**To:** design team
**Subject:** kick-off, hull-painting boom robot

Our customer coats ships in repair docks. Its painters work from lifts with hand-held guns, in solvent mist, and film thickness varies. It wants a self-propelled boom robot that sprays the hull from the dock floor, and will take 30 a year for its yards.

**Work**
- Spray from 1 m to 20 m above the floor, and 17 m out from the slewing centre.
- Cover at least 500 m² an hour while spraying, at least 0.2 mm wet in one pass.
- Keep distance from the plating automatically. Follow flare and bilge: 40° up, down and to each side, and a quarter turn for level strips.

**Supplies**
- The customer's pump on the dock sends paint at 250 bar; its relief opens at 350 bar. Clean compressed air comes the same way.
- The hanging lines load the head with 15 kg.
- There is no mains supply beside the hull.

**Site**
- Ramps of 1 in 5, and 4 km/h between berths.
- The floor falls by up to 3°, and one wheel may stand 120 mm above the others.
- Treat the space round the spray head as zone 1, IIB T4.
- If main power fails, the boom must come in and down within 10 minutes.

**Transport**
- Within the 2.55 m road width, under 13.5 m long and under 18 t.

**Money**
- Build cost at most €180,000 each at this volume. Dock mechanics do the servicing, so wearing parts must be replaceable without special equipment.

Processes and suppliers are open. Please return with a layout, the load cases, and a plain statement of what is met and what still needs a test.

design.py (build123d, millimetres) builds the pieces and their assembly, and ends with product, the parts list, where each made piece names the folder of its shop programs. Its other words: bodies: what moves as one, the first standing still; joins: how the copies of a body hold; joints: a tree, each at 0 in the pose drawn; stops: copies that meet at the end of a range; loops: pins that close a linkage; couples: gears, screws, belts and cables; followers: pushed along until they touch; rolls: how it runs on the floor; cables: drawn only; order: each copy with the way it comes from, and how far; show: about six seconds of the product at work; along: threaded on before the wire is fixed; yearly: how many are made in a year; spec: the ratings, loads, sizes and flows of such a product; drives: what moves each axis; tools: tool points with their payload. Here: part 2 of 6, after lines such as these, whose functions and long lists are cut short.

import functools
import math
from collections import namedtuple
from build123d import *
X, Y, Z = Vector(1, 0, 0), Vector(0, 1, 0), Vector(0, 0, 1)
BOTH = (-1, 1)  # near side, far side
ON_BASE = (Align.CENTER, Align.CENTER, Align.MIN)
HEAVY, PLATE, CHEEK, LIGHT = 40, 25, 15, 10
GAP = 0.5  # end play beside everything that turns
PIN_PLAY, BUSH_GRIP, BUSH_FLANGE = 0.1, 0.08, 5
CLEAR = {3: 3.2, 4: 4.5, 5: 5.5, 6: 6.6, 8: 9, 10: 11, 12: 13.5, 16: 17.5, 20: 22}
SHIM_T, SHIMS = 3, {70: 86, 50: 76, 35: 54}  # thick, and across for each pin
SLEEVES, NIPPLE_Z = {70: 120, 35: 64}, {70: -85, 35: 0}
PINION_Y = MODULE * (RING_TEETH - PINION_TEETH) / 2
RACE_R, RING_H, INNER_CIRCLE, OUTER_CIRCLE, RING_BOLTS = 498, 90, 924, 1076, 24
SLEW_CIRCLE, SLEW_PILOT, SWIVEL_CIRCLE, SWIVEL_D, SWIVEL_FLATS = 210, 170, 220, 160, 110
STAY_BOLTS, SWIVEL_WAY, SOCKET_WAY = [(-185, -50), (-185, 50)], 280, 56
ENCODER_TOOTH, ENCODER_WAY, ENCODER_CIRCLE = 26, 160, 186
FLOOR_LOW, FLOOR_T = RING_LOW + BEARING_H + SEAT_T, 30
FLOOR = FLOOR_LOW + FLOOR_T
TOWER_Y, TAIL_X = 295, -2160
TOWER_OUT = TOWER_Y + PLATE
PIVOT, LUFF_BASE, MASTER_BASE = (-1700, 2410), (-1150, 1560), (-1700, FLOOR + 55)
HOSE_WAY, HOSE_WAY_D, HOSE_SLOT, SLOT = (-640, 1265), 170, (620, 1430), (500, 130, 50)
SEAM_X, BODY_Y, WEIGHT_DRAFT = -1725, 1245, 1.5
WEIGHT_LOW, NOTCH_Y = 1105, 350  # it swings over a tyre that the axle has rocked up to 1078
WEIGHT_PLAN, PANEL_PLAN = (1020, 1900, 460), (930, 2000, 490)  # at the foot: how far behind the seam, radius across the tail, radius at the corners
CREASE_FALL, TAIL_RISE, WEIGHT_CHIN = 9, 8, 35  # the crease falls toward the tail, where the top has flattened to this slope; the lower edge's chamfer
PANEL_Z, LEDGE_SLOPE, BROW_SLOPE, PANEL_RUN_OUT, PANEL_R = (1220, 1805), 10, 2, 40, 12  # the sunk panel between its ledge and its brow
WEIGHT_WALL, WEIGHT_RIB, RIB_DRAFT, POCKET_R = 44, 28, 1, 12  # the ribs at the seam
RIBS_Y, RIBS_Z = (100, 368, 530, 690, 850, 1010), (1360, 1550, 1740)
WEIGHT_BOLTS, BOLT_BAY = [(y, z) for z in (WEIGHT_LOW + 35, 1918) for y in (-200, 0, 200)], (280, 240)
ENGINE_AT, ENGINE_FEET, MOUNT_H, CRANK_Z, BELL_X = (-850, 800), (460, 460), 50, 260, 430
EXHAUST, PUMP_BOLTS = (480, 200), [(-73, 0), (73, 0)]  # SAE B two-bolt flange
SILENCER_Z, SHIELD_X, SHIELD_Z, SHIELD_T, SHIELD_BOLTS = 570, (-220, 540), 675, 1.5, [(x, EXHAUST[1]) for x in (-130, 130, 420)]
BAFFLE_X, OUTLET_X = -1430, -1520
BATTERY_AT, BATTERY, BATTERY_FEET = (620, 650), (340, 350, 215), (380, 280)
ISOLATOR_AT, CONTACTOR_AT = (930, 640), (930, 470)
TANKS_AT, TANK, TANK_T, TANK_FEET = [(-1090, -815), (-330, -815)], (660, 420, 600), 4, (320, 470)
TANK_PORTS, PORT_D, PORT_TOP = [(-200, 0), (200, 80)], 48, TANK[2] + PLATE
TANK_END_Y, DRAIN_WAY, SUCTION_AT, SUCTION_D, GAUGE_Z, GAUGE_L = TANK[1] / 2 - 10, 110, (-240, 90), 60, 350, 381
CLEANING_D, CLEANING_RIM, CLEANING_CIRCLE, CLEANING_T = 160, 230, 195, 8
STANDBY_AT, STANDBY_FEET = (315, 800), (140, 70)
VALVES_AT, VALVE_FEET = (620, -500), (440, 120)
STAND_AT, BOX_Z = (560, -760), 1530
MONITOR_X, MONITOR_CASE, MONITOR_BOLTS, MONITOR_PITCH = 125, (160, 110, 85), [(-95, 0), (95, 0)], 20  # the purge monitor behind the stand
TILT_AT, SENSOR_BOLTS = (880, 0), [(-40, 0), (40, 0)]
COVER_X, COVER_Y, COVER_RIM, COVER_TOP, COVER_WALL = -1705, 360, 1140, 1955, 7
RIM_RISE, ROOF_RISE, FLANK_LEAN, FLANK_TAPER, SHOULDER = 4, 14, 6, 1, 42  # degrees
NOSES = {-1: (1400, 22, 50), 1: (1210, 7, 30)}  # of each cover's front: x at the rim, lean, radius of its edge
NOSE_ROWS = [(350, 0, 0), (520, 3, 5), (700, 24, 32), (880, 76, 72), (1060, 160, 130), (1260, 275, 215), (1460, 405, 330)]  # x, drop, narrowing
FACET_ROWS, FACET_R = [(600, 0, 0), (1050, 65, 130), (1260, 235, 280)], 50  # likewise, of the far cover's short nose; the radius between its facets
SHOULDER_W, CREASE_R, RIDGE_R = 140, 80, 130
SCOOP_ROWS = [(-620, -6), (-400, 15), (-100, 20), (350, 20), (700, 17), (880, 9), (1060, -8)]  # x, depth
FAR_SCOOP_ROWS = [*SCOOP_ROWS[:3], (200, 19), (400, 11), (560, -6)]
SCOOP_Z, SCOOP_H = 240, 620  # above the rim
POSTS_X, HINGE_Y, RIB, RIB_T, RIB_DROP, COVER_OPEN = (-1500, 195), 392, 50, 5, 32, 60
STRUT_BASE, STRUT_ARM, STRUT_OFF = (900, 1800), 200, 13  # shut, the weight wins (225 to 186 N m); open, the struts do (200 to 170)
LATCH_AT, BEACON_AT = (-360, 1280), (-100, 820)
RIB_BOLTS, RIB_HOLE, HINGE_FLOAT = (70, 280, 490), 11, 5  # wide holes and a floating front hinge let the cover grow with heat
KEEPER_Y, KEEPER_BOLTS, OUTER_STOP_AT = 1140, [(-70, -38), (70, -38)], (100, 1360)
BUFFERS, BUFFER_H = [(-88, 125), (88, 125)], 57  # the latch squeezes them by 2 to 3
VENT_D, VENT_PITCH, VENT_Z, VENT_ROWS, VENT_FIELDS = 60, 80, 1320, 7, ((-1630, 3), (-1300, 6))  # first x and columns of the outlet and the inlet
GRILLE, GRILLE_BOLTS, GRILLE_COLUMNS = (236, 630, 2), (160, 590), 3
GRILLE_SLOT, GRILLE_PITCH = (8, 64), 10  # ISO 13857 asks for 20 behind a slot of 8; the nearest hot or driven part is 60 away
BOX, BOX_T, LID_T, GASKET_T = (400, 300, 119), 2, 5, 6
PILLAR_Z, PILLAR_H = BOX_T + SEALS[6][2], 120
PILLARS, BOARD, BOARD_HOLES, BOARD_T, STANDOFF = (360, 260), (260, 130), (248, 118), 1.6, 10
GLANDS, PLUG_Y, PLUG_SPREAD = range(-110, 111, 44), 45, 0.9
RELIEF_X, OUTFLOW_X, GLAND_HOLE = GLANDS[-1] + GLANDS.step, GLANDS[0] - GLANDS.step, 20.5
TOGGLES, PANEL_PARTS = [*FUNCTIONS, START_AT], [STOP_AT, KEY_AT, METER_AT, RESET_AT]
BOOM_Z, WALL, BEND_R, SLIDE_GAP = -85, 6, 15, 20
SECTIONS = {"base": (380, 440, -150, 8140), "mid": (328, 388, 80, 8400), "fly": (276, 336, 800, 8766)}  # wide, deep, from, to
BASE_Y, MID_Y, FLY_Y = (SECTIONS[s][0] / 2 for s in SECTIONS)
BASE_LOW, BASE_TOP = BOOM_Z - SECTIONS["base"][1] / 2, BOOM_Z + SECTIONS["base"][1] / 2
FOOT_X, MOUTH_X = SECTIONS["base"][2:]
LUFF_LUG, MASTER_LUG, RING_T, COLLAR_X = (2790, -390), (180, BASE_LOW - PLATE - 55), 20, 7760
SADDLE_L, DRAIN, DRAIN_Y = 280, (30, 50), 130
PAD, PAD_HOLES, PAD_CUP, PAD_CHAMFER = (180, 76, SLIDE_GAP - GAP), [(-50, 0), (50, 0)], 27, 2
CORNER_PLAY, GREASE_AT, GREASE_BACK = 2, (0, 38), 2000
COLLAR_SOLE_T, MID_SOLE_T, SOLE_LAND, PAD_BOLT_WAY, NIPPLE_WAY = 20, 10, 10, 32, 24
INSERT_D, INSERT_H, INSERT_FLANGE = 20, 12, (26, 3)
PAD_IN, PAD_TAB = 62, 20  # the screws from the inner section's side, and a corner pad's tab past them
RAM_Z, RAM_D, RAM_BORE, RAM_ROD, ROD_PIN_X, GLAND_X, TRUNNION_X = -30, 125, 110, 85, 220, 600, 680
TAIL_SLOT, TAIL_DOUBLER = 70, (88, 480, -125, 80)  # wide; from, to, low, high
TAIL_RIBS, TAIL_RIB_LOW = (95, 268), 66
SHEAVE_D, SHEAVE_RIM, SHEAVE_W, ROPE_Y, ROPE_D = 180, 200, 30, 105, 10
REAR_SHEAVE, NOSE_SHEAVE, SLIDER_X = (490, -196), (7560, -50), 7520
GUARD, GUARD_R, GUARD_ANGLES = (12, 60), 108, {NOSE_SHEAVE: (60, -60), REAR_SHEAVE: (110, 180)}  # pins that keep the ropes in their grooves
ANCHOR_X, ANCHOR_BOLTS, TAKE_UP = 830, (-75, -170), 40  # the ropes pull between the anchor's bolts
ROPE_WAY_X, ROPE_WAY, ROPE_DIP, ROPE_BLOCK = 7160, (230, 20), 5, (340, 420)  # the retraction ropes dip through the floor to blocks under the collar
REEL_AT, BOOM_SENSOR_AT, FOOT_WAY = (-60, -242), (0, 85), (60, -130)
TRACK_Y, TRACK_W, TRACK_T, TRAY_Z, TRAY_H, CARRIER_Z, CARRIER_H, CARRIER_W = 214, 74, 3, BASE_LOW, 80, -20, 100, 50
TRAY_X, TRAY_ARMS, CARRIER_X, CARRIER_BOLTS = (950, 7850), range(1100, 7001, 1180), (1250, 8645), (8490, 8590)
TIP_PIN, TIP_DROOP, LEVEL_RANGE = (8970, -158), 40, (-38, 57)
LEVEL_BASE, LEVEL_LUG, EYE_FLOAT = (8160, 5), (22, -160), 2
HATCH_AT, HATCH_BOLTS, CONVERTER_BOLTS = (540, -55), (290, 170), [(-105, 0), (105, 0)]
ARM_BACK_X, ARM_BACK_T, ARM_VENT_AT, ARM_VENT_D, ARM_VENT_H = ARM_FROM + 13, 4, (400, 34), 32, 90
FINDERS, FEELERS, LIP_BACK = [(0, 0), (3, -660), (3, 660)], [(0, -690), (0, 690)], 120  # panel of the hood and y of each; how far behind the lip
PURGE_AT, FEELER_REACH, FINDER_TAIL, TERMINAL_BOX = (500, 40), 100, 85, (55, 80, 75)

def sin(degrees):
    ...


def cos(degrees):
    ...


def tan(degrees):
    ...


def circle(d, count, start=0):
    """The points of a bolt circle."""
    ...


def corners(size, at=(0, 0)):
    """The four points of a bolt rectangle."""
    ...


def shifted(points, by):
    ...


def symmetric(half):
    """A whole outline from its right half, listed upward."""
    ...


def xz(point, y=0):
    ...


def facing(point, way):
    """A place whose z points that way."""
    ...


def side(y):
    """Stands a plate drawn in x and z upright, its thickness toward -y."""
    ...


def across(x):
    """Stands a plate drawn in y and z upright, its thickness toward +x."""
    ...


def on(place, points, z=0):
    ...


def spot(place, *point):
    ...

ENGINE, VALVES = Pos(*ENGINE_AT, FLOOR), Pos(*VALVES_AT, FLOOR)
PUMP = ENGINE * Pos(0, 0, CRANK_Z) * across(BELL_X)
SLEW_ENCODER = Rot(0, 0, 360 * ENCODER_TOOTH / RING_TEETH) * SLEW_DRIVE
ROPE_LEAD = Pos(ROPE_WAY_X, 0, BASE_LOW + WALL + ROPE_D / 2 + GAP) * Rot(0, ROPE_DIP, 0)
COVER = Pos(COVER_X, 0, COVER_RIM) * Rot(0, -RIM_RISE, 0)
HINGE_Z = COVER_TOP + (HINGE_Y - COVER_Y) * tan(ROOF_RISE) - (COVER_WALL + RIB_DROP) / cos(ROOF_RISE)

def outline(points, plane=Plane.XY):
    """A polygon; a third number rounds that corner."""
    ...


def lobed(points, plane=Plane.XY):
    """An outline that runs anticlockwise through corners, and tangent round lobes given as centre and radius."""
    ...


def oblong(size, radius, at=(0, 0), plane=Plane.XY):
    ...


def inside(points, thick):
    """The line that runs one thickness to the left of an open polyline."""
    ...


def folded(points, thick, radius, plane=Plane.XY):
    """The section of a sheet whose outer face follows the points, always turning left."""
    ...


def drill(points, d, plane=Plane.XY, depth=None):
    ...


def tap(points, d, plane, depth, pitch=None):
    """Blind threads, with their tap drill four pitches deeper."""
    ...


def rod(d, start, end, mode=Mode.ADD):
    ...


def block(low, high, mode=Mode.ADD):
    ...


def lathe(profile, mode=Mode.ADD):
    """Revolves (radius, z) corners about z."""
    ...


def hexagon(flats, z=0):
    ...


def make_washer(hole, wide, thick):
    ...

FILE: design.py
def make_swivel_spindle():
    with BuildPart() as spindle:
        rod(100, Z * -199.5, Z * 330)  # its top is the can of slip rings
        rod(120, Z * -199.5, Z * -180.2)
        extrude(oblong((SWIVEL_FLATS, SWIVEL_FLATS), 10, plane=Plane.XY.offset(20.5)), 240)
    return spindle.part


# Turntable
def make_floor():
    half = [(TAIL_X, TOWER_OUT + 20), (COVER_X + 35, TOWER_OUT + 20), (COVER_X + 35, 1130, 40), (-200, 1130), (750, 880), (1150, 640, 60)]
    with BuildPart() as floor:
        extrude(outline([*[(c[0], -c[1], *c[2:]) for c in half], *reversed(half)]), FLOOR_T)
        block((TAIL_X, -BOLT_BAY[1], 0), (TAIL_X + BOLT_BAY[0], BOLT_BAY[1], FLOOR_T), Mode.SUBTRACT)  # for the counterweight's lower bolts
        block((COVER_X, TOWER_OUT + 20, 0), (OUTLET_X, BODY_Y, FLOOR_T), Mode.SUBTRACT)  # the radiator's air leaves downward
        drill([(0, 0)], SWIVEL_WAY)  # the rotary manifold lifts out
        drill([(INNER_CIRCLE / 2, 0)], SOCKET_WAY)  # to tighten the inner ring's bolts and grease its teeth
        drill([(0, PINION_Y)], SLEW_PILOT)
        drill([(0, 0)], ENCODER_WAY, Plane(SLEW_ENCODER))
        drill(circle(ENCODER_CIRCLE, 4, 45), 6, Plane(SLEW_ENCODER))
        drill(shifted([EXHAUST], ENGINE_AT), 90)
        drill(TANKS_AT, DRAIN_WAY)  # for the tanks' drain plugs
        drill(FLOOR_BOLTS, CLEAR[20])
        drill(shifted(circle(SLEW_CIRCLE, 6, 30), (0, PINION_Y)), 16)
        drill(corners(ENGINE_FEET, ENGINE_AT) + STAY_BOLTS + corners(VALVE_FEET, VALVES_AT) + [p for at in TANKS_AT for p in corners(TANK_FEET, at)], 12)
        drill(corners(BATTERY_FEET, BATTERY_AT) + corners(STANDBY_FEET, STANDBY_AT) + [(LATCH_AT[0] + x, hand * (KEEPER_Y + y)) for hand in BOTH for x, y in KEEPER_BOLTS], 12)
        drill([p for at in (TILT_AT, ISOLATOR_AT, CONTACTOR_AT) for p in shifted(SENSOR_BOLTS, at)], 6)
    return floor.part


FLOOR_BOLTS = circle(OUTER_CIRCLE, RING_BOLTS)


def make_floor_plug():
    r = SOCKET_WAY / 2
    with BuildPart() as plug:
        lathe([(r - 4, -3), (r + 2, -3), (r + 2, 0), (r, 0), (r, FLOOR_T), (r + 5, FLOOR_T), (r + 5, FLOOR_T + 3), (0, FLOOR_T + 3), (0, FLOOR_T), (r - 4, FLOOR_T)])
    return plug.part


def make_tower_plate():
    with BuildPart() as plate:
        extrude(outline([(TAIL_X, FLOOR), (-150, FLOOR), (-150, 1740, 80), (150, 1740, 80), (150, FLOOR), (1120, FLOOR), (1260, 1400, 60), (1200, 1620, 60), (760, 1850, 600),
                         (200, 1870, 900), (-800, 1870, 200), (-1580, 2545, 150), (TAIL_X, 2440)]), PLATE)
        drill([PIVOT, LUFF_BASE], 70)
        drill([(-1790, 2160), (880, 1560)], 60)  # lifting holes
        drill([HOSE_WAY], HOSE_WAY_D)
        extrude(oblong(SLOT, SLOT[2], HOSE_SLOT), PLATE, mode=Mode.SUBTRACT)
    return plate.part


def make_slot_trim():
    def grown(by, z):
        return oblong((SLOT[0] + 2 * by, SLOT[1] + 2 * by), SLOT[2] + by, plane=Plane.XY.offset(z))

    with BuildPart() as trim:
        for by, z, high in ((2, -3, 3), (0, 0, PLATE), (2, PLATE, 3)):
            extrude(grown(by, z), high)
        extrude(grown(-4, -3), PLATE + 6, mode=Mode.SUBTRACT)
    return trim.part


def make_tail_plate():
    with BuildPart() as plate:
        extrude(outline(symmetric([(TOWER_OUT + 20, WEIGHT_LOW + 5), (TOWER_OUT + 20, 2430, 20)])), PLATE)
        drill(WEIGHT_BOLTS, CLEAR[20])
    return plate.part


def make_tower_tie():
    with BuildPart() as tie:
        extrude(outline(symmetric([(TOWER_Y, 0), (TOWER_Y, 130)])), PLATE)
    return tie.part


def make_luff_lug():
    with BuildPart() as lug:
        extrude(lobed([(LUFF_BASE[0] - 450, FLOOR), (LUFF_BASE[0] + 230, FLOOR), (*LUFF_BASE, 90)]), PLATE)
        drill([LUFF_BASE], 70)
    return lug.part


def make_master_lug():
    high = MASTER_BASE[1] - FLOOR
    with BuildPart() as lug:
        extrude(lobed([(-120, 0), (120, 0), (0, high, 36)]), CHEEK)
        drill([(0, high)], 35)
    return lug.part


def make_swivel_stay():
    with BuildPart() as stay:
        extrude(oblong((270, 200), 15, (-80, 0)), LIGHT)
        block((-SWIVEL_FLATS / 2 - 2, -SWIVEL_FLATS / 2 - 0.3, 0), (SWIVEL_FLATS, SWIVEL_FLATS / 2 + 0.3, LIGHT), Mode.SUBTRACT)
        drill(STAY_BOLTS, CLEAR[12])
    return stay.part


def make_hinge_post():
    with BuildPart() as post:
        extrude(lobed([(TOWER_OUT, FLOOR), (520, FLOOR), (HINGE_Y, HINGE_Z, 18), (HINGE_Y - 20, HINGE_Z - 55), (TOWER_OUT, HINGE_Z - 110)]), LIGHT)
        drill([(HINGE_Y, HINGE_Z)], 12)
    return post.part


def make_strut_post():
    with BuildPart() as post:
        extrude(lobed([(STRUT_BASE[0] - 120, FLOOR), (STRUT_BASE[0] + 80, FLOOR), (*STRUT_BASE, 18)]), LIGHT)
        drill([STRUT_BASE], 12)
    return post.part


def make_latch_keeper():
    with BuildPart() as keeper:
        extrude(folded([(-64, 0), (WALL, 0), (WALL, LATCH_AT[1] - FLOOR + 20)], WALL, 9, Plane.YZ), 115, both=True)
        extrude(oblong((124, 100), 8, (0, LATCH_AT[1] - FLOOR + 25), Plane.XZ), -WALL, mode=Mode.SUBTRACT)  # lets the turned cam pass
        drill(BUFFERS, 8, Plane.XZ)
        with BuildSketch():  # slots, to set it to the cam
            with Locations(*KEEPER_BOLTS):
                SlotCenterToCenter(10, CLEAR[12], rotation=90)
        extrude(amount=WALL, mode=Mode.SUBTRACT)
    return keeper.part


def make_cover_buffer():
    with BuildPart() as buffer:
        lathe([(0, -10), (4, -10), (4, 0), (20, 0), (18, 30), (8, BUFFER_H, 6), (0, BUFFER_H)])
    return buffer.part


def make_baffle():
    """Parts the radiator's hot side from the engine bay. 1.2 m3/s leave through 0.21 m2 of floor and grille, at 5.7 m/s."""
    with BuildPart() as baffle:
        extrude(outline([(TOWER_OUT, FLOOR), (1130, FLOOR), (1210, 1190), (1130, 1960, 60), (1000, 2085, 60), (470, 1955), (470, 1840), (TOWER_OUT, 1840)]), LIGHT)
        extrude(oblong((500, 610), 20, (ENGINE_AT[1], FLOOR + 405)), LIGHT, mode=Mode.SUBTRACT)
    return baffle.part


def weight_body(plan, wall=0, wider=0):
    """Flanks and tail. Flank and shoulder lean as the covers' do, and run on round the tail."""
    deep, tail, corner = plan
    base = Plane(Pos(SEAM_X, 0, COVER_CREASE) * Rot(0, -CREASE_FALL, 0) * Pos(0, 0, -1000))
    flank = [(x, flank_y(SEAM_X, base.origin.Z) + x * tan(FLANK_TAPER) - wall + wider) for x in (400, -2 * deep)]
    with BuildSketch(base) as foot:
        Polygon(*flank, *[(x, -y) for x, y in reversed(flank)], align=None)
        with Locations((tail - deep, 0)):
            Circle(tail - wall, mode=Mode.INTERSECT)
        fillet(foot.vertices().sort_by(Axis.X)[:2], corner - wall)
    with BuildPart() as body:
        extrude(foot.sketch, 1000 - wall * tan((90 - FLANK_LEAN - SHOULDER) / 2), taper=FLANK_LEAN)
        crease = body.faces().filter_by(base).sort_by(Axis.Z)[-1]
        extrude(crease, 220, taper=90 - SHOULDER)
        fillet([e for e in body.edges() if crease.distance_to(e @ 0.5) < 0.1 and (e @ 0.5).X < SEAM_X], CREASE_R - wall)
    return body.part


def weight_bounds(wall=0):
    """What lies between the drafted underside and the top. At the seam the top is the covers' two roofs and the valley between them."""
    def cut(back, rise):
        low, valley, wide = WEIGHT_LOW + back * tan(WEIGHT_DRAFT) + wall, roof_z(NOTCH_Y) - back * tan(WEIGHT_DRAFT) - wall, BODY_Y + 50
        return outline(symmetric([(wide, low), (wide, valley + (wide - NOTCH_Y) * tan(rise)), (NOTCH_Y, valley, 40 / sin(rise))]), Plane.YZ.offset(SEAM_X - back))

    with BuildPart() as bounds:
        loft([cut(0, ROOF_RISE), cut(WEIGHT_PLAN[0], TAIL_RISE)], ruled=True)
    return bounds.part


def weight_panel(wall=0):
    """The sunk panel. It is deepest across the tail and runs out into the flanks round the corners."""
    reach, ledge, brow = WEIGHT_PLAN[0], PANEL_Z[0] - wall, PANEL_Z[1] + wall
    with BuildPart() as panel:
        extrude(outline([(SEAM_X - reach, ledge), (SEAM_X, ledge + reach * tan(LEDGE_SLOPE)), (SEAM_X, brow - reach * tan(BROW_SLOPE)), (SEAM_X - reach, brow)], Plane.XZ),
                BODY_Y + 2 * PANEL_RUN_OUT, both=True)
        add(weight_body(PANEL_PLAN, wall, PANEL_RUN_OUT), mode=Mode.SUBTRACT)
        if not wall:
            fillet([e for e in panel.edges(Select.NEW) if (e @ 0.5).X < SEAM_X - 1], PANEL_R)
    return panel.part


@functools.cache
def weight_skin():
    with BuildPart() as skin:
        add(weight_body(WEIGHT_PLAN))
        add(weight_bounds(), mode=Mode.INTERSECT)
        rims = [e for e in skin.edges(Select.NEW) if (e @ 0.5).X < SEAM_X - 1]
        fillet([e for e in rims if (e @ 0.5).Z > PANEL_Z[1]], RIDGE_R)
        chamfer([e for e in skin.faces().sort_by(Axis.Z)[0].edges() if (e @ 0.5).X < SEAM_X - 1], WEIGHT_CHIN)
        add(weight_panel(), mode=Mode.SUBTRACT)
    return skin.part


def weight_pockets():
    root = WEIGHT_RIB + 2 * WEIGHT_PLAN[0] * tan(RIB_DRAFT)
    with BuildPart() as pockets:
        add(weight_body(WEIGHT_PLAN, WEIGHT_WALL))
        add(weight_bounds(WEIGHT_WALL), mode=Mode.INTERSECT)
        add(weight_panel(WEIGHT_WALL), mode=Mode.SUBTRACT)
        for plane, places in ((Plane.XY, [hand * y for hand in BOTH for y in RIBS_Y]), (Plane.XZ, RIBS_Z)):
            with BuildSketch(plane):
                with Locations(*[(SEAM_X, at) for at in places]):
                    Trapezoid(root, WEIGHT_PLAN[0], 90 - RIB_DRAFT, rotation=-90, align=(Align.CENTER, Align.MAX))
            extrude(amount=2 * BODY_Y, both=True, mode=Mode.SUBTRACT)
        fillet([e for e in pockets.edges().filter_by(GeomType.LINE) if math.isclose(abs((e % 0).Y), abs((e % 0).Z), rel_tol=0.01)], POCKET_R)
    return pockets.part


@functools.cache
def weight_casting():
    """One iron casting. Pockets in its hidden front bring it to its weight, and keep its walls even"""
    with BuildPart() as weight:
        add(weight_skin())
        add(weight_pockets(), mode=Mode.SUBTRACT)
        extrude(outline([(TAIL_X - PLATE, -NOTCH_Y, 8), (SEAM_X, -COVER_Y), (SEAM_X, COVER_Y), (TAIL_X - PLATE, NOTCH_Y, 8)]), roof_z(BODY_Y), mode=Mode.SUBTRACT)
    return weight.part


def make_counterweight():
    with BuildPart() as weight:
        add(weight_casting())
        tap(WEIGHT_BOLTS, 20, Plane.YZ.offset(TAIL_X - PLATE), 42)
    return weight.part


def flank_y(x, z):
    """The flat part of a cover's flank."""
    return BODY_Y - (x - COVER_X) * tan(FLANK_TAPER) - (z - COVER_RIM) * tan(FLANK_LEAN)


def roof_z(y):
    return COVER_TOP + (y - COVER_Y) * tan(ROOF_RISE)


COVER_CREASE = roof_z(flank_y(COVER_X, COVER_TOP) - SHOULDER_W) - SHOULDER_W * tan(SHOULDER)


def cover_plane(x):
    return Plane(COVER.inverse() * across(x))


def cover_section(x, drop, narrowing, wall, back, inner):
    """Flank, shoulder and roof. In the nose the inner skin's sections stand further back, to keep the wall even."""
    crease = flank_y(x, COVER_TOP - drop) - narrowing
    ridge = (crease - SHOULDER_W, roof_z(crease - SHOULDER_W) - drop)
    low, high = COVER_RIM - 80, ridge[1] - SHOULDER_W * tan(SHOULDER)
    skin = inside([(flank_y(x, low) - narrowing, low), (flank_y(x, high) - narrowing, high), ridge, (inner, roof_z(inner) - drop)], wall)
    return outline([skin[0], (*skin[1], CREASE_R - wall), (*skin[2], RIDGE_R - wall), skin[3], (inner - 80, low)], cover_plane(x - back))


@functools.cache
def cover_body(hand, wall=0, inner=COVER_Y - 20):
    """A cover as a solid, standing on its rim on the far side; with a wall, the room inside it. The near one has a long curved nose, the far one a short nose of flat facets."""
    (front, lean, edge), faceted = NOSES[hand], hand > 0
    rows = FACET_ROWS if faceted else NOSE_ROWS
    straight = [(COVER_X + wall + (rows[0][0] - COVER_X - wall) * k / 12, 0, 0) for k in range(12)]
    taper = [(x, (drop + narrowing) / 2) for x, drop, narrowing in straight + rows]
    walls = [(v - inset, x - u) if faceted else (wall, wall / 4 * (inset > 0)) for (x, inset), (u, v) in zip(taper, inside(taper, wall))]
    sections = [cover_section(*row, *offsets, inner) for row, offsets in zip(straight + rows, walls)]
    narrowing = {x: n for x, _, n in rows}
    nose = Plane(COVER.inverse() * Pos(front, 0, COVER_RIM + (front - COVER_X) * tan(RIM_RISE)) * Rot(0, 90 - lean, 0)).offset(-wall)
    scoop = []
    for x, depth in FAR_SCOOP_ROWS if faceted else SCOOP_ROWS:
        z = COVER_RIM + (x - COVER_X) * tan(RIM_RISE) + SCOOP_Z
        y = flank_y(x, z) - narrowing.get(x, 0) - depth
        back = inside([(y + 50, z - 140), (y, z), (y - SCOOP_H * tan(3), z + SCOOP_H)], wall)
        scoop.append(outline([*back, (y + 50, z + SCOOP_H)], cover_plane(x)))
    with BuildPart() as body:
        loft(sections[:len(straight) + 1] if faceted else sections)
        if faceted:
            loft(sections[len(straight):], ruled=True)
            fillet([e for x, _, _ in FACET_ROWS[:-1] for e in body.edges() if cover_plane(x).contains(e @ 0.5, COVER_WALL) and (e @ 0.5).Y > inner and (e @ 0.5).Z > 0], FACET_R - wall)
        split(bisect_by=nose, keep=Keep.BOTTOM)
        for end, radius in ((nose, edge), (cover_plane(COVER_X + wall), 30)):
            rim = body.faces().filter_by(GeomType.PLANE).filter_by(end).sort_by_distance(end.origin)[0].edges()
            fillet([e for e in rim if e.center().Y > inner and e.center().Z > 0], radius - wall)
        loft(scoop, mode=Mode.SUBTRACT)
    return body.part


def cover_shell(hand):
    with BuildPart() as cover:
        add(cover_body(hand))
        split(bisect_by=Plane.XY)
        split(bisect_by=Plane.XZ.offset(-COVER_Y), keep=Keep.BOTTOM)
        add(cover_body(hand, COVER_WALL), mode=Mode.SUBTRACT)
        drill([(0, 0)], 22.5, Plane(COVER.inverse() * LATCHES[1]), 10)
        with Locations(*[COVER.inverse() * seat for seat in RIB_SEATS[1]]):
            Hole(RIB_HOLE / 2, 10)
    return cover.part


def make_far_cover():
    with BuildPart() as cover:
        add(cover_shell(1))
        drill([(0, 0)], 22.5, Plane(COVER.inverse() * OUTER_STOP), 10)
        vents = [(x + i * VENT_PITCH, VENT_Z + j * VENT_PITCH) for x, columns in VENT_FIELDS for i in range(columns) for j in range(VENT_ROWS)]
        with Locations(*[COVER.inverse() * on_flank(at, 1) for at in vents]):
            Hole(VENT_D / 2, 10)
        with Locations(*[COVER.inverse() * seat for seat in GRILLE_SEATS]):
            Hole(RIB_HOLE / 2, 10)
    return cover.part


def make_vent_grille():
    with BuildPart() as grille:
        with BuildSketch():
            RectangleRounded(*GRILLE[:2], 10)
            with GridLocations(VENT_PITCH, VENT_PITCH, GRILLE_COLUMNS, VENT_ROWS):
                with GridLocations(GRILLE_PITCH, 0, VENT_D // GRILLE_PITCH, 1):
                    Rectangle(*GRILLE_SLOT, mode=Mode.SUBTRACT)
        extrude(amount=GRILLE[2])
        drill(corners(GRILLE_BOLTS), CLEAR[8])
    return grille.part


def make_near_cover():
    with BuildPart() as cover:
        mirror(cover_shell(-1), Plane.XZ)
        drill([(0, 0)], 20.5, Plane(COVER.inverse() * BEACON), 10)
    return cover.part


def on_flank(at, hand):
    normal = Vector(tan(FLANK_TAPER), hand, tan(FLANK_LEAN))
    return Location(Plane(origin=xz(at, hand * flank_y(*at)), x_dir=Z.cross(normal), z_dir=normal))


LATCHES, OUTER_STOP = [on_flank(LATCH_AT, hand) for hand in BOTH], on_flank(OUTER_STOP_AT, 1)
BEACON = Pos(BEACON_AT[0], -BEACON_AT[1], roof_z(BEACON_AT[1])) * Rot(-ROOF_RISE, 0, 0)
RIB_ENDS = (-25, 525)


def cover_rib(hand):
    """An angle that is bolted under the roof and takes the hinge and the gas strut."""
    with BuildPart() as rib:
        block((RIB_ENDS[0], RIB_DROP - RIB, -RIB_T / 2), (RIB_ENDS[1], RIB_DROP, RIB_T / 2))
        with Locations((RIB_ENDS[0], RIB_DROP, hand * (RIB - RIB_T) / 2)):
            Box(RIB_ENDS[1] - RIB_ENDS[0], RIB_T, RIB, align=(Align.MIN, Align.MAX, Align.CENTER))
        drill([(0, 0), (STRUT_ARM, 0)], 12)
        drill([(x, hand * RIB / 2) for x in RIB_BOLTS], CLEAR[8], Plane.XZ)
    return rib.part


def make_near_rib():
    return cover_rib(-1)


def make_far_rib():
    return cover_rib(1)


def make_latch_housing():
    with BuildPart() as housing:
        lathe([(6.1, -30), (11, -30), (11, 0), (24, 0), (22, 6), (6.1, 6)])
    return housing.part


LATCH_REACH = round(flank_y(*LATCH_AT)) - KEEPER_Y + 5.4  # the cam leans with the flank, so it draws the cover in as it turns


def make_latch_handle():
    with BuildPart() as handle:
        extrude(oblong((190, 40), 12, plane=Plane.XY.offset(6.2)), 14)
        rod(12, Z * 7, Z * -LATCH_REACH)
        block((-4, -4, -LATCH_REACH - 4), (4, 4, -LATCH_REACH))
        drill([(0, 0)], 6, Plane.XY.offset(-LATCH_REACH - 4), 12)
    return handle.part


def make_latch_cam():
    with BuildPart() as cam:
        extrude(lobed([(0, 0, 12), (0, -40, 10)]), -5)
        Box(8.1, 8.1, 20, mode=Mode.SUBTRACT)
    return cam.part


def make_beacon():
    with BuildPart() as beacon:
        lathe([(0, -20), (10, -20), (10, 0), (42, 0), (42, 35), (34, 45), (32, 160, 22), (0, 160)])
    return beacon.part


def spline(play, plane=Plane.XY):
    """SAE B, 13 teeth; straight flanks"""
    return outline([point for pair in zip(circle(22.2 + play, 13), circle(18.6 + play, 13, 180 / 13)) for point in pair], plane)

def make_engine():
    with BuildPart() as engine:
        for size, low, high, radius in (((480, 260), 30, 190, 40), ((600, 340), 190, 490, 30), ((570, 260), 490, 600, 25), ((520, 180), 600, 670, 50)):
            extrude(oblong(size, radius, plane=Plane.XY.offset(low)), high - low)  # sump, block, head, rocker cover
        for hand in BOTH:
            block((hand * ENGINE_FEET[0] / 2 - 40, -ENGINE_FEET[1] / 2 - 35, MOUNT_H), (hand * ENGINE_FEET[0] / 2 + 40, ENGINE_FEET[1] / 2 + 35, MOUNT_H + CHEEK))
        rod(400, (300, 0, CRANK_Z), (BELL_X, 0, CRANK_Z))  # flywheel housing
        block((-560, -260, 90), (-460, 260, 720))  # radiator and oil cooler
        rod(460, (-460, 0, 410), (-390, 0, 410))  # fan cowl
        rod(120, (-390, 0, 410), (-290, 0, 410))
        rod(130, (-190, 215, 330), (-20, 215, 330))  # alternator
        rod(100, (0, -200, 260), (190, -200, 260))  # starter
        rod(170, (-190, -195, 590), (190, -195, 590))  # air cleaner
        rod(170, (-190, EXHAUST[1], SILENCER_Z), (190, EXHAUST[1], SILENCER_Z))  # silencer
        rod(64, (180, EXHAUST[1], SILENCER_Z), (EXHAUST[0] + 35, EXHAUST[1], SILENCER_Z))  # lagged tailpipe
        rod(60, (*EXHAUST, SILENCER_Z), (*EXHAUST, -60))
        for at in SHIELD_BOLTS:
            rod(20, (*at, SILENCER_Z), (*at, SHIELD_Z - SHIELD_T))
        drill(SHIELD_BOLTS, 6, Plane.XY.offset(SHIELD_Z - SHIELD_T), 14)
        drill(corners(ENGINE_FEET), CLEAR[12], Plane.XY.offset(MOUNT_H), 2 * CHEEK)
        rod(101.7, (BELL_X - 12, 0, CRANK_Z), (BELL_X, 0, CRANK_Z), Mode.SUBTRACT)
        extrude(spline(0.1, Plane(ENGINE.inverse() * PUMP)), -45, mode=Mode.SUBTRACT)  # the flywheel's coupling
        drill(shifted(PUMP_BOLTS, (0, CRANK_Z)), 12, Plane.YZ.offset(BELL_X), 28)
    return engine.part


def make_heat_shield():
    y = EXHAUST[1]
    with BuildPart() as shield:
        extrude(folded([(y + 105, SHIELD_Z - 250), (y + 105, SHIELD_Z - 55), (y + 50, SHIELD_Z), (y - 90, SHIELD_Z)], SHIELD_T, 2, Plane.YZ.offset(SHIELD_X[0])), SHIELD_X[1] - SHIELD_X[0])
        drill(SHIELD_BOLTS, CLEAR[6], Plane.XY.offset(SHIELD_Z))
    return shield.part


def make_engine_mount():
    """Only rubber joins its stud to its tapped top plate."""
    with BuildPart() as mount:
        lathe([(0, -25), (6, -25), (6, 0), (37.5, 0), (37.5, MOUNT_H), (0, MOUNT_H)])
        drill([(0, 0)], 12, Plane.XY.offset(MOUNT_H), 17)
    return mount.part


def make_pump():
    with BuildPart() as pump:
        extrude(lobed([(*PUMP_BOLTS[0], 16), (0, 0, 62), (*PUMP_BOLTS[1], 16), (0, 0, 62)]), 15)
        rod(101.6, Z * -9, Z * 0)
        extrude(spline(0), -41)
        extrude(oblong((116, 190), 25, plane=Plane.XY.offset(15)), 220)
        rod(110, Z * 235, Z * 340)  # gear pump for steering and brakes
        drill(PUMP_BOLTS, CLEAR[12])
    return pump.part


def make_battery():
    with BuildPart() as battery:
        extrude(oblong((BATTERY_FEET[0] + 36, BATTERY[1]), 10), WALL)
        drill(corners(BATTERY_FEET), CLEAR[12])
        extrude(oblong(BATTERY, 10), BATTERY[2])
        for hand in BOTH:
            rod(18, (hand * 120, -120, BATTERY[2]), (hand * 120, -120, BATTERY[2] + 20))
    return battery.part


def tank_arch():
    x, top = TANK[0] / 2, TANK[2]
    return [(x, WALL), (x, top), (-x, top), (-x, WALL)]


def make_tank_shell():
    with BuildPart() as shell:
        extrude(folded(tank_arch(), TANK_T, 8, Plane.XZ), TANK[1] / 2, both=True)
        drill(TANK_PORTS, PORT_D + 4)
        drill([(0, 0)], CLEANING_D)
    return shell.part


def make_tank_boss():
    return make_washer(PORT_D, PORT_D + 32, PLATE)


def make_suction_boss():
    return make_washer(SUCTION_D, SUCTION_D + 32, PLATE)


CLEANING_BOLTS, GAUGE_BOLTS = circle(CLEANING_CIRCLE, 6), [(0, hand * GAUGE_L / 2) for hand in BOTH]


def make_cleaning_ring():
    """The tank is flushed and wiped out through it, after tapping and at each service. Its threads are blind, so that they don't leak."""
    with BuildPart() as ring:
        Cylinder(CLEANING_RIM / 2, PLATE, align=ON_BASE)
        Hole(CLEANING_D / 2)
        tap(CLEANING_BOLTS, 8, Plane.XY.offset(PLATE), 15)
    return ring.part


def make_cleaning_cover():
    with BuildPart() as cover:
        Cylinder(CLEANING_RIM / 2, CLEANING_T, align=ON_BASE)
        rod(CLEANING_D - 2, Z * -5, Z * 0)
        drill(CLEANING_BOLTS, CLEAR[8])
    return cover.part


def make_tank_end():
    a, b, c, d = inside(tank_arch(), TANK_T)
    with BuildPart() as end:
        extrude(outline([a, (*b, 9), (*c, 9), d]), TANK_T)
    return end.part


def make_gauge_end():
    with BuildPart() as end:
        add(make_tank_end())
        drill(shifted(GAUGE_BOLTS, (0, GAUGE_Z)), 12.5)
    return end.part


def make_suction_end():
    with BuildPart() as end:
        add(make_tank_end())
        drill([SUCTION_AT], SUCTION_D + 4)
    return end.part


def make_tank_floor():
    with BuildPart() as floor:
        extrude(oblong((TANK[0] + 16, TANK_FEET[1] + 40), 10), WALL)
        drill(corners(TANK_FEET), CLEAR[12])
        drill([(0, 0)], PORT_D + 4)
    return floor.part


def make_drain_plug():
    """DIN 908."""
    with BuildPart() as plug:
        lathe([(0, -16), (PORT_D / 2, -16), (PORT_D / 2, 0), (27.5, 0), (27.5, 5), (0, 5)])
        extrude(hexagon(24, -6), 11, mode=Mode.SUBTRACT)
    return plug.part


def make_sight_gauge():
    with BuildPart() as gauge:
        extrude(oblong((36, GAUGE_L + 36), 12), 24)
        for at in GAUGE_BOLTS:  # banjo bolts
            rod(12, (*at, 0), (*at, -19))
            drill([at], 5, Plane.XY.offset(-19), 30)
    return gauge.part


def make_suction_valve():
    r = SUCTION_D / 2
    with BuildPart() as valve:
        lathe([(0, -280), (r - 2, -280), (r - 2, -22), (r, -22), (r, 0), (44, 0), (44, 75, 10), (r, 75), (r, 110), (25, 110), (25, -270), (0, -270)])
        block((-120, 44, 30), (12, 50, 54))  # lever
        rod(20, (0, 30, 42), (0, 45, 42))
    return valve.part


def make_standby_pump():
    with BuildPart() as pump:
        extrude(oblong((STANDBY_FEET[0] + 40, STANDBY_FEET[1] + 40), 10), WALL)
        block((-35, -50, WALL), (35, 50, 40))
        rod(114, (0, -90, 75), (0, 110, 75))  # motor
        block((-45, -190, 30), (45, -90, 120))  # gear pump and its valves
        rod(50, (0, 50, 120), (0, 50, 190))  # solenoid switch
        drill(corners(STANDBY_FEET), CLEAR[12])
    return pump.part


def make_filler_cap():
    with BuildPart() as cap:
        lathe([(0, -22), (PORT_D / 2, -22), (PORT_D / 2, 0), (30, 0), (30, 15), (40, 15), (40, 60, 8), (0, 60)])
    return cap.part


def make_tank_filter():
    with BuildPart() as head:
        lathe([(0, -560), (21, -560), (21, -22), (PORT_D / 2, -22), (PORT_D / 2, 0), (50, 0), (50, 70), (45, 70), (45, 190, 15), (0, 190)])
    return head.part


VALVE_SLICES = range(-175, 176, 50)


def make_valve_bank():
    with BuildPart() as bank:
        extrude(oblong((VALVE_FEET[0] + 40, VALVE_FEET[1] + 40), 10), CHEEK)
        for x in VALVE_SLICES:
            block((x - 24, -60, CHEEK), (x + 24, 60, 130))
            rod(40, (x, -125, 70), (x, 125, 70))  # the two coils
        drill(corners(VALVE_FEET), CLEAR[12])
    return bank.part


def footed(size, bolts=SENSOR_BOLTS):
    """A sealed case on a foot that two M6 screws hold."""
    with BuildPart() as case:
        extrude(oblong((2 * bolts[1][0] + 18, size[1]), 5), 6)
        extrude(oblong(size, 6), size[2])
        drill(bolts, CLEAR[6])
    return case.part


def make_inclinometer():
    return footed((60, 50, 35))


def make_arm_inclinometer():
    return footed((64, 80, 50))


def make_rangefinder():
    with BuildPart() as finder:
        add(footed((60, 110, 45)))
        extrude(oblong((60, FINDER_TAIL), 6, (0, -FINDER_TAIL / 2)), 45)  # the flameproof case's cable chamber
        rod(34, (0, 50, 25), (0, LIP_BACK - 5, 25))  # purge nozzle: 23 L/min sweep the window and leave at 1.9 m/s
        rod(16, (0, 60, 25), (0, LIP_BACK - 5, 25), Mode.SUBTRACT)
        rod(12, (0, 68, 38), (0, 68, 56))  # its air inlet
    return finder.part


def make_feeler():
    """A limit switch whose spring rod meets the hull before the hood does."""
    with BuildPart() as switch:
        add(footed((40, 80, 42)))  # EN 50041
        rod(16, (0, 40, 20), (0, 70, 20))
        rod(4, (0, 70, 20), (0, LIP_BACK + FEELER_REACH, 20))
    return switch.part


def make_purge_regulator():
    with BuildPart() as regulator:
        add(footed((56, 70, 45)))
        rod(36, Z * 45, Z * 90)
    return regulator.part


def make_purge_monitor():
    return footed(MONITOR_CASE, MONITOR_BOLTS)


def make_purge_vent():
    """It stands inside the arm and blows out through the floor."""
    r = ARM_VENT_D / 2
    with BuildPart() as vent:
        lathe([(0, -14), (r, -14), (r, 0), (25, 0), (25, ARM_VENT_H - 15), (0, ARM_VENT_H - 15)])
        extrude(hexagon(36, ARM_VENT_H - 15), 15)
        drill([(0, 0)], 22, Plane.XY.offset(-14), 54)
        for plane in (Plane.XZ, Plane.YZ):  # inlets ahead of its flap and spark arrester
            drill([(0, 28)], 14, plane)
    return vent.part


def make_wire_encoder():
    return footed((64, 100, 120))


def make_radio_receiver():
    with BuildPart() as radio:
        add(footed((64, 140, 50)))
        rod(10, (0, 60, 25), (0, 260, 25))
    return radio.part


def make_converter():
    return footed((180, 100, 60), CONVERTER_BOLTS)


def make_isolator():
    with BuildPart() as switch:
        add(footed((64, 110, 60)))
        rod(36, Z * 60, Z * 80)
        block((-6, -35, 80), (6, 35, 105))
    return switch.part


def make_contactor():
    return footed((60, 70, 75))


# Control boxes
def make_box_stand():
    with BuildPart() as stand:
        extrude(outline(symmetric([(120, FLOOR - BOX_Z), (BOX[0] / 2, -BOX[1] / 2 - 20), (BOX[0] / 2, BOX[1] / 2, 10)])), LIGHT)
        drill(corners(PILLARS) + SENSOR_BOLTS + [(MONITOR_X, u) for u, _ in MONITOR_BOLTS], 6)
        drill([(0, -290)], 100)
    return stand.part


def make_control_box():
    x, y, high = BOX[0] / 2, BOX[1] / 2, BOX[2]
    with BuildPart() as box:
        extrude(folded([(-y, high), (-y, 0), (y, 0), (y, high)], BOX_T, BOX_T, Plane.YZ), x - BOX_T, both=True)
        drill(corners(PILLARS), CLEAR[6])
        drill(BOARD_BOLTS, 4.2)
        drill([(u, high / 2) for u in (OUTFLOW_X, *GLANDS, RELIEF_X)], GLAND_HOLE, Plane.XZ.offset(y), 5)
    return box.part


def make_box_end():
    with BuildPart() as end:
        extrude(outline(symmetric([(BOX[1] / 2, 0, 2 * BOX_T), (BOX[1] / 2, BOX[2])])), BOX_T)
    return end.part


BOARD_BOLTS = corners(BOARD_HOLES) + [(0, hand * BOARD_HOLES[1] / 2) for hand in BOTH]


def make_box_lid():
    with BuildPart() as lid:
        extrude(oblong((BOX[0] + 8, BOX[1] + 8), 6), LID_T)
        drill(corners(PILLARS), CLEAR[6])
    return lid.part


def make_control_panel():
    with BuildPart() as panel:
        add(make_box_lid())
        drill(PANEL_PARTS, 22.5)  # IEC 60947-5-1 panel holes
        drill(TOGGLES, 12.3)
    return panel.part


def make_box_gasket():
    with BuildPart() as gasket:
        extrude(oblong((BOX[0] + 8, BOX[1] + 8), 6), GASKET_T)
        extrude(oblong((BOX[0] - 14, BOX[1] - 14), 4), GASKET_T, mode=Mode.SUBTRACT)
    return gasket.part


def make_pillar():
    with BuildPart() as pillar:
        extrude(hexagon(10), PILLAR_H)
        rod(6, Z * 0, Z * -12)
        drill([(0, 0)], 6, Plane.XY.offset(PILLAR_H), 14)
    return pillar.part


def make_standoff():
    with BuildPart() as standoff:
        Cylinder(2.1, STANDOFF, align=ON_BASE)
        Cylinder(2.1 + BUSH_GRIP / 2, BOX_T, align=ON_BASE)  # its clinching head
        drill([(0, 0)], 3, Plane.XY.offset(STANDOFF), 6)
    return standoff.part


def make_control_board():
    with BuildPart() as board:
        Box(*BOARD, BOARD_T, align=ON_BASE)
        drill(BOARD_BOLTS, CLEAR[3])
    return board.part


def make_head_board():
    return make_control_board()


def make_gland(lead):
    """Closed on a line of that diameter."""
    with BuildPart() as gland:
        extrude(hexagon(26), 6)
        lathe([(0, -14), (10, -14), (10, 3), (12, 3), (12, 28, 3), (0, 28)])
        Hole(lead / 2)
    return gland.part


def make_blind_plug():
    with BuildPart() as plug:
        extrude(hexagon(26), 6)
        rod(20, Z * -14, Z * 0)
    return plug.part


def make_relief_vent():
    with BuildPart() as vent:
        extrude(hexagon(26), 6)
        lathe([(0, -14), (10, -14), (10, 3), (12, 3), (12, 18, 3), (0, 18)])
        drill([(0, 0)], 12, Plane.XY.offset(-14), 29)
        for plane in (Plane.XZ, Plane.YZ):  # outlets behind its flap
            drill([(0, 11)], 7, plane)
    return vent.part


def panel_part(front):
    with BuildPart() as part:
        lathe([(0, -45), (9, -45), (9, -16), (11, -16), (11, 0), *front])
    return part.part


def make_stop_button():
    return panel_part([(15, 0), (15, 14), (20, 18), (20, 32, 7), (0, 32)])


def make_reset_button():
    return panel_part([(15, 0), (14, 12), (11, 12), (11, 10), (0, 10)])


def make_key_switch():
    with BuildPart() as switch:
        add(panel_part([(15, 0), (14, 12), (0, 12)]))
        block((-1, -11, 12), (1, 11, 36))
    return switch.part


def make_hour_meter():
    return panel_part([(29, 0), (27, 14), (0, 14)])


def make_toggle():
    with BuildPart() as toggle:
        block((-8, -15, -26), (8, 15, 0))
        lathe([(0, 0), (6, 0), (6, 12), (2, 12), (3, 30, 2), (0, 30)])
    return toggle.part


# Boom
def pad_places(section, end, hand):
    """Top, bottom and side pad on one half of a section: outside at its rear, inside at its mouth. z points away from the wall."""
    wide, deep, rear, mouth = SECTIONS[section]
    if end == "rear":
        x, side_x, side_z, y, z, way, off = rear + 100, rear + 230, BOOM_Z - 90, wide / 2, deep / 2, 1, wide / 2 - PAD_IN
    else:
        x, side_x, side_z, y, z, way, off = mouth - 100, mouth - 100, BOOM_Z, wide / 2 - WALL, deep / 2 - WALL, -1, wide / 2 - WALL - SLIDE_GAP - PAD_IN
    faces = [((x, hand * off, BOOM_Z + z), Z), ((x, hand * off, BOOM_Z - z), -Z), ((side_x, hand * y, side_z), Y * hand)]
    return [Location(Plane(origin=at, x_dir=X * hand, z_dir=normal * way)) for at, normal in faces]


def boom_half(section, *ends):
    """The near half of a section: a press-braked channel, seam welded to its mirror image."""
    wide, deep, rear, mouth = SECTIONS[section]
    top, low = BOOM_Z + deep / 2, BOOM_Z - deep / 2
    with BuildPart() as half:
        extrude(folded([(0, top), (-wide / 2, top), (-wide / 2, low), (0, low)], WALL, BEND_R, Plane.YZ.offset(rear)), mouth - rear)
        for end in ends:
            for place in pad_places(section, end, -1):
                drill(PAD_HOLES, CLEAR[10], Plane(place), 2 * WALL)
        if "mouth" in ends:  # a grease nipple under the corner pad, and a grease hole over the track of the inner section's
            x, y, _ = spot(pad_places(section, "mouth", -1)[1], *GREASE_AT)
            drill([(x, y)], 8, Plane.XY.offset(low), 2 * WALL)
            drill([(x - GREASE_BACK, y)], CLEAR[8], Plane.XY.offset(top), 2 * WALL)
    return half.part


def far_half(near):
    with BuildPart() as half:
        mirror(near, Plane.XZ)
    return half.part


def make_base_boom_near():
    with BuildPart() as half:
        add(boom_half("base", "mouth"))
        drill([(0, 0)], SLEEVES[70] + 1, Plane.XZ)
        drill([(ROD_PIN_X, RAM_Z)], 52, Plane.XZ)
        with BuildSketch(Plane.XY.offset(BASE_LOW)):
            with Locations((ROPE_WAY_X + ROPE_WAY[0] / 2, -ROPE_Y)):
                SlotCenterToCenter(*ROPE_WAY)
        extrude(amount=WALL, mode=Mode.SUBTRACT)
        extrude(oblong((2 * DRAIN[0], DRAIN[1]), 12, (FOOT_X, -DRAIN_Y), Plane.XY.offset(BASE_LOW)), WALL, mode=Mode.SUBTRACT)  # water leaves at the foot plate
    return half.part


def make_base_boom_far():
    return far_half(make_base_boom_near())


def tail_slot(plane):
    with BuildSketch(plane) as slot:
        with Locations((0, RAM_Z)):
            SlotCenterToCenter(2 * ROD_PIN_X, TAIL_SLOT)
    return slot.sketch


def make_tail_doubler():
    """Welded all round on the middle section's web. With the two ribs it carries the upper rear pad's 47 kN past the slot, whose end then sees 230 MPa."""
    start, end, low, high = TAIL_DOUBLER
    with BuildPart() as plate:
        extrude(outline([(start, low), (end - 140, low, 60), (end, low + 70, 25), (end, high - 70, 25), (end - 140, high, 60), (start, high)]), LIGHT)
        extrude(tail_slot(Plane.XY), LIGHT, mode=Mode.SUBTRACT)
    return plate.part


def make_tail_rib():
    """Under the middle section's roof at each end of the rear pads, it keeps the slotted webs from turning in. It passes over the cylinder's rod block."""
    y, roof = MID_Y - WALL, BOOM_Z + SECTIONS["mid"][1] / 2 - WALL
    with BuildPart() as rib:
        extrude(outline(symmetric([(y, TAIL_RIB_LOW), (y, roof, BEND_R)])), RING_T)
    return rib.part


def make_mid_boom_near():
    with BuildPart() as half:
        add(boom_half("mid", "rear", "mouth"))
        drill([(TRUNNION_X, RAM_Z)], 50, Plane.XZ)
        # Its tail reaches back past the cylinder's pin, and has a window for the rear sheave and a hole for that one's pin
        extrude(tail_slot(Plane.XZ), BASE_Y, mode=Mode.SUBTRACT)
        extrude(oblong((SHEAVE_RIM + 20, SHEAVE_W + 6), 6, (REAR_SHEAVE[0], -ROPE_Y), Plane.XY.offset(BASE_LOW)), 2 * SLIDE_GAP, mode=Mode.SUBTRACT)
        drill([REAR_SHEAVE], 52, Plane.XZ)
    return half.part


def make_mid_boom_far():
    return far_half(make_mid_boom_near())


def make_fly_boom_near():
    _, deep, _, end = SECTIONS["fly"]
    flat = deep / 2 - WALL - BEND_R - 10
    with BuildPart() as half:
        add(boom_half("fly", "rear"))
        extrude(outline([(end, BOOM_Z + flat), (end - 200, BOOM_Z - flat), (end - 200, BOOM_Z - deep), (end, BOOM_Z - deep)], Plane.XZ), deep, mode=Mode.SUBTRACT)
        drill([LEVEL_BASE], 35, Plane.XZ)
        drill([(ANCHOR_X + PLATE / 2, z) for z in ANCHOR_BOLTS], CLEAR[12], Plane.XZ)
    return half.part


def make_fly_boom_far():
    return far_half(make_fly_boom_near())


CHEEK_TOP, CHEEK_LOW = BASE_TOP - 28, BASE_LOW + 28


def make_master_saddle():
    """Spans the outer section's floor from cheek to cheek, and takes the master cylinder's 47 kN."""
    with BuildPart() as saddle:
        Box(SADDLE_L, 2 * BASE_Y, PLATE, align=ON_BASE)
    return saddle.part


def make_foot_cheek():
    rear, front, low = MASTER_LUG[0] - SADDLE_L / 2 - 20, MASTER_LUG[0] + SADDLE_L / 2 + 60, BASE_LOW - PLATE - CHEEK
    with BuildPart() as cheek:
        extrude(outline([(FOOT_X + 10, CHEEK_LOW), (rear, low, 40), (front, low, 40), (640, CHEEK_TOP, 20), (FOOT_X + 10, CHEEK_TOP)]), CHEEK)
        Hole(SLEEVES[70] / 2 + 0.2)
        drill([(ROD_PIN_X, RAM_Z)], 50)
    return cheek.part


def make_luff_cheek():
    x, z = LUFF_LUG
    with BuildPart() as cheek:
        extrude(lobed([(x - 330, BASE_LOW), (x, z, 125), (x + 520, BASE_LOW), (x + 400, BOOM_Z - 60, 40), (x - 240, BOOM_Z - 60, 40)]), CHEEK)
        drill([LUFF_LUG], 70)
    return cheek.part


def make_collar_cheek():
    low = BASE_LOW - COLLAR_SOLE_T - SOLE_LAND
    with BuildPart() as cheek:
        extrude(outline([(COLLAR_X - 400, BASE_LOW), (COLLAR_X - 40, -450, 60), (COLLAR_X + 70, -450, 40), (COLLAR_X + 190, low, 60), (MOUTH_X, low), (MOUTH_X, BASE_TOP + CHEEK),
                         (COLLAR_X - 60, BASE_TOP + CHEEK)]), CHEEK)
        drill(shifted(PAD_HOLES, (MOUTH_X - 100, BOOM_Z)), PAD_BOLT_WAY)
    return cheek.part


def make_collar_rib():
    with BuildPart() as rib:
        extrude(outline(symmetric([(BASE_Y, -435), (BASE_Y, BASE_LOW)])), CHEEK)
    return rib.part


def make_collar_strap():
    with BuildPart() as strap:
        Box(PAD[0], 2 * BASE_Y, LIGHT, align=ON_BASE)
        drill([(x, hand * (MID_Y - PAD_IN)) for x, _ in PAD_HOLES for hand in BOTH], PAD_BOLT_WAY)
    return strap.part


def mouth_sole(half, inner_half, thick):
    """Welded all round under a section's mouth, it carries the corner pads' load out to the webs. Their bolts and grease nipples stand in its holes."""
    pad_y = inner_half - PAD_IN
    with BuildPart() as sole:
        Box(PAD[0], 2 * half, thick, align=ON_BASE)
        drill([(x, hand * pad_y) for x, _ in PAD_HOLES for hand in BOTH], PAD_BOLT_WAY)
        drill([(GREASE_AT[0], hand * (pad_y + GREASE_AT[1])) for hand in BOTH], NIPPLE_WAY)
    return sole.part


def sole_place(section, thick):
    pad = pad_places(section, "mouth", 1)[1].position
    return Pos(pad.X, 0, pad.Z - WALL - thick)


def make_collar_sole():
    return mouth_sole(BASE_Y, MID_Y, COLLAR_SOLE_T)


def make_mid_sole():
    return mouth_sole(MID_Y - WALL - BEND_R, FLY_Y, MID_SOLE_T)


def make_foot_plate():
    with BuildPart() as plate:
        extrude(oblong(SECTIONS["base"], BEND_R + WALL, (0, BOOM_Z)), LIGHT)
        extrude(oblong((300, 110), 30, (0, FOOT_WAY[1])), LIGHT, mode=Mode.SUBTRACT)  # for the hoses
        drill([REEL_AT], 20)
        drill(shifted(SENSOR_BOLTS, REEL_AT) + shifted(SENSOR_BOLTS, BOOM_SENSOR_AT), 6)
    return plate.part


def make_nose_plate():
    start = SECTIONS["mid"][3] + 20
    with BuildPart() as plate:
        extrude(lobed([(start, -222), (start + 180, -222), (start + 330, -150), (*TIP_PIN, 92), (SECTIONS["fly"][3] + 10, 52), (start, 52)]), CHEEK)
        drill([TIP_PIN], 35)
        drill([(x, CARRIER_Z) for x in CARRIER_BOLTS], 10)
    return plate.part


def make_level_doubler():
    """Inside the fly section's wall: the level cylinder's 121 kN bear on them with 82 MPa."""
    with BuildPart() as plate:
        extrude(oblong((240, 90), 30), CHEEK)
        drill([(0, 0)], 35)
    return plate.part


def insert_seats():
    with Locations(*on(Location(), PAD_HOLES, PAD[2])):
        CounterBoreHole(INSERT_D / 2, PAD_CUP / 2, PAD[2] - INSERT_H + INSERT_FLANGE[1])


def make_pad_insert():
    r, (flange, thick) = (INSERT_D + BUSH_GRIP) / 2, INSERT_FLANGE
    with BuildPart() as insert:
        lathe([(5, 0), (r - 0.8, 0), (r, 0.8), (r, INSERT_H - thick), (flange / 2, INSERT_H - thick), (flange / 2, INSERT_H), (5, INSERT_H)])
    return insert.part


def make_flat_pad():
    with BuildPart() as part:
        Box(PAD[0], PAD[1], PAD[2] - SHIM_T, align=ON_BASE)
        chamfer(part.edges().group_by(Axis.Z)[-1], PAD_CHAMFER)
        insert_seats()
    return part.part


def make_pad_shim():
    """Picked from 1 to 6 thick to suit the measured gap, and changed as the pads wear. The flat pads so set the play both ways."""
    with BuildPart() as shim:
        extrude(oblong(PAD, 4), SHIM_T)
        drill(PAD_HOLES, CLEAR[10])
    return shim.part


# The upper rear pads and the lower mouth pads carry the boom: level and fully out they stand 1360 apart, with 49 kN on each at most.
# They bear beside the corners, those of a mouth over its sole, and are free sideways.
def make_rear_corner_pad():
    flank = PAD_IN + PAD[2] - CORNER_PLAY
    with BuildPart() as part:
        extrude(outline([(-PAD_TAB, -BEND_R), (flank, -BEND_R), (flank, PAD[2], BEND_R - GAP), (PAD_IN - BEND_R, PAD[2]), (-PAD_TAB, PAD[2] - 2)], Plane.YZ), PAD[0] / 2, both=True)
        extrude(oblong((200, 100), BEND_R + WALL, (PAD_IN - 100, -50), Plane.YZ), PAD[0] / 2, both=True, mode=Mode.SUBTRACT)
        chamfer(part.faces().filter_by(Plane.YZ).edges(), PAD_CHAMFER)
        insert_seats()
    return part.part


def make_mouth_corner_pad():
    flank, top, r = PAD_IN + SLIDE_GAP, SLIDE_GAP + BEND_R, BEND_R + WALL
    cradle = PAD_IN - r + CORNER_PLAY
    with BuildPart() as part:
        extrude(outline([(-PAD_TAB, 0), (flank, 0, BEND_R), (flank, top), (cradle, top), (cradle, PAD[2]), (-PAD_TAB, PAD[2] - 2)], Plane.YZ), PAD[0] / 2, both=True)
        drill([(cradle, SLIDE_GAP + r)], 2 * (r + GAP), Plane.YZ)
        chamfer(part.faces().filter_by(Plane.YZ).edges(), PAD_CHAMFER)
        insert_seats()
        drill([GREASE_AT], CLEAR[8])
    return part.part


def make_rope_block():
    """Welded under the outer section, its ends square to the rope."""
    low = [spot(ROPE_LEAD, s, 0, -18) for s in ROPE_BLOCK]
    with BuildPart() as part:
        extrude(outline([*[(p.X, p.Z) for p in low], *[(p.X + (BASE_LOW - p.Z) * tan(ROPE_DIP), BASE_LOW) for p in reversed(low)]]), PLATE)
        drill([(0, 0)], CLEAR[12], Plane(side(PLATE / 2).inverse() * ROPE_LEAD * across(ROPE_BLOCK[1])))
    return part.part


GUARDS = {at: [(at[0] + GUARD_R * cos(angle), at[1] + GUARD_R * sin(angle)) for angle in angles] for at, angles in GUARD_ANGLES.items()}
PULL_IN_Z, PULL_OUT_Z, ROPE_TOP_Z = REAR_SHEAVE[1] + SHEAVE_D / 2, NOSE_SHEAVE[1] - SHEAVE_D / 2, NOSE_SHEAVE[1] + SHEAVE_D / 2


def make_rope_anchor():
    y, top = FLY_Y - WALL, ANCHOR_BOLTS[0] + 20
    with BuildPart() as bar:
        extrude(outline(symmetric([(y, -222), (y, top), (80, top), (40, -105, 20)])), PLATE)
        drill([(hand * ROPE_Y, z) for hand in BOTH for z in (PULL_IN_Z, PULL_OUT_Z)], 12)
        for hand in BOTH:
            for z in ANCHOR_BOLTS:
                tap([(0, 0)], 12, Plane(facing((hand * y, z, PLATE / 2), X * hand)), 23)
    return bar.part


ADJUSTER = TAKE_UP + 135


def make_rope_end(thread):
    with BuildPart() as stud:
        lathe([(0, -thread), (6, -thread), (6, 0), (8, 0), (8, 80), (5.5, 90), (0, 90)])
    return stud.part
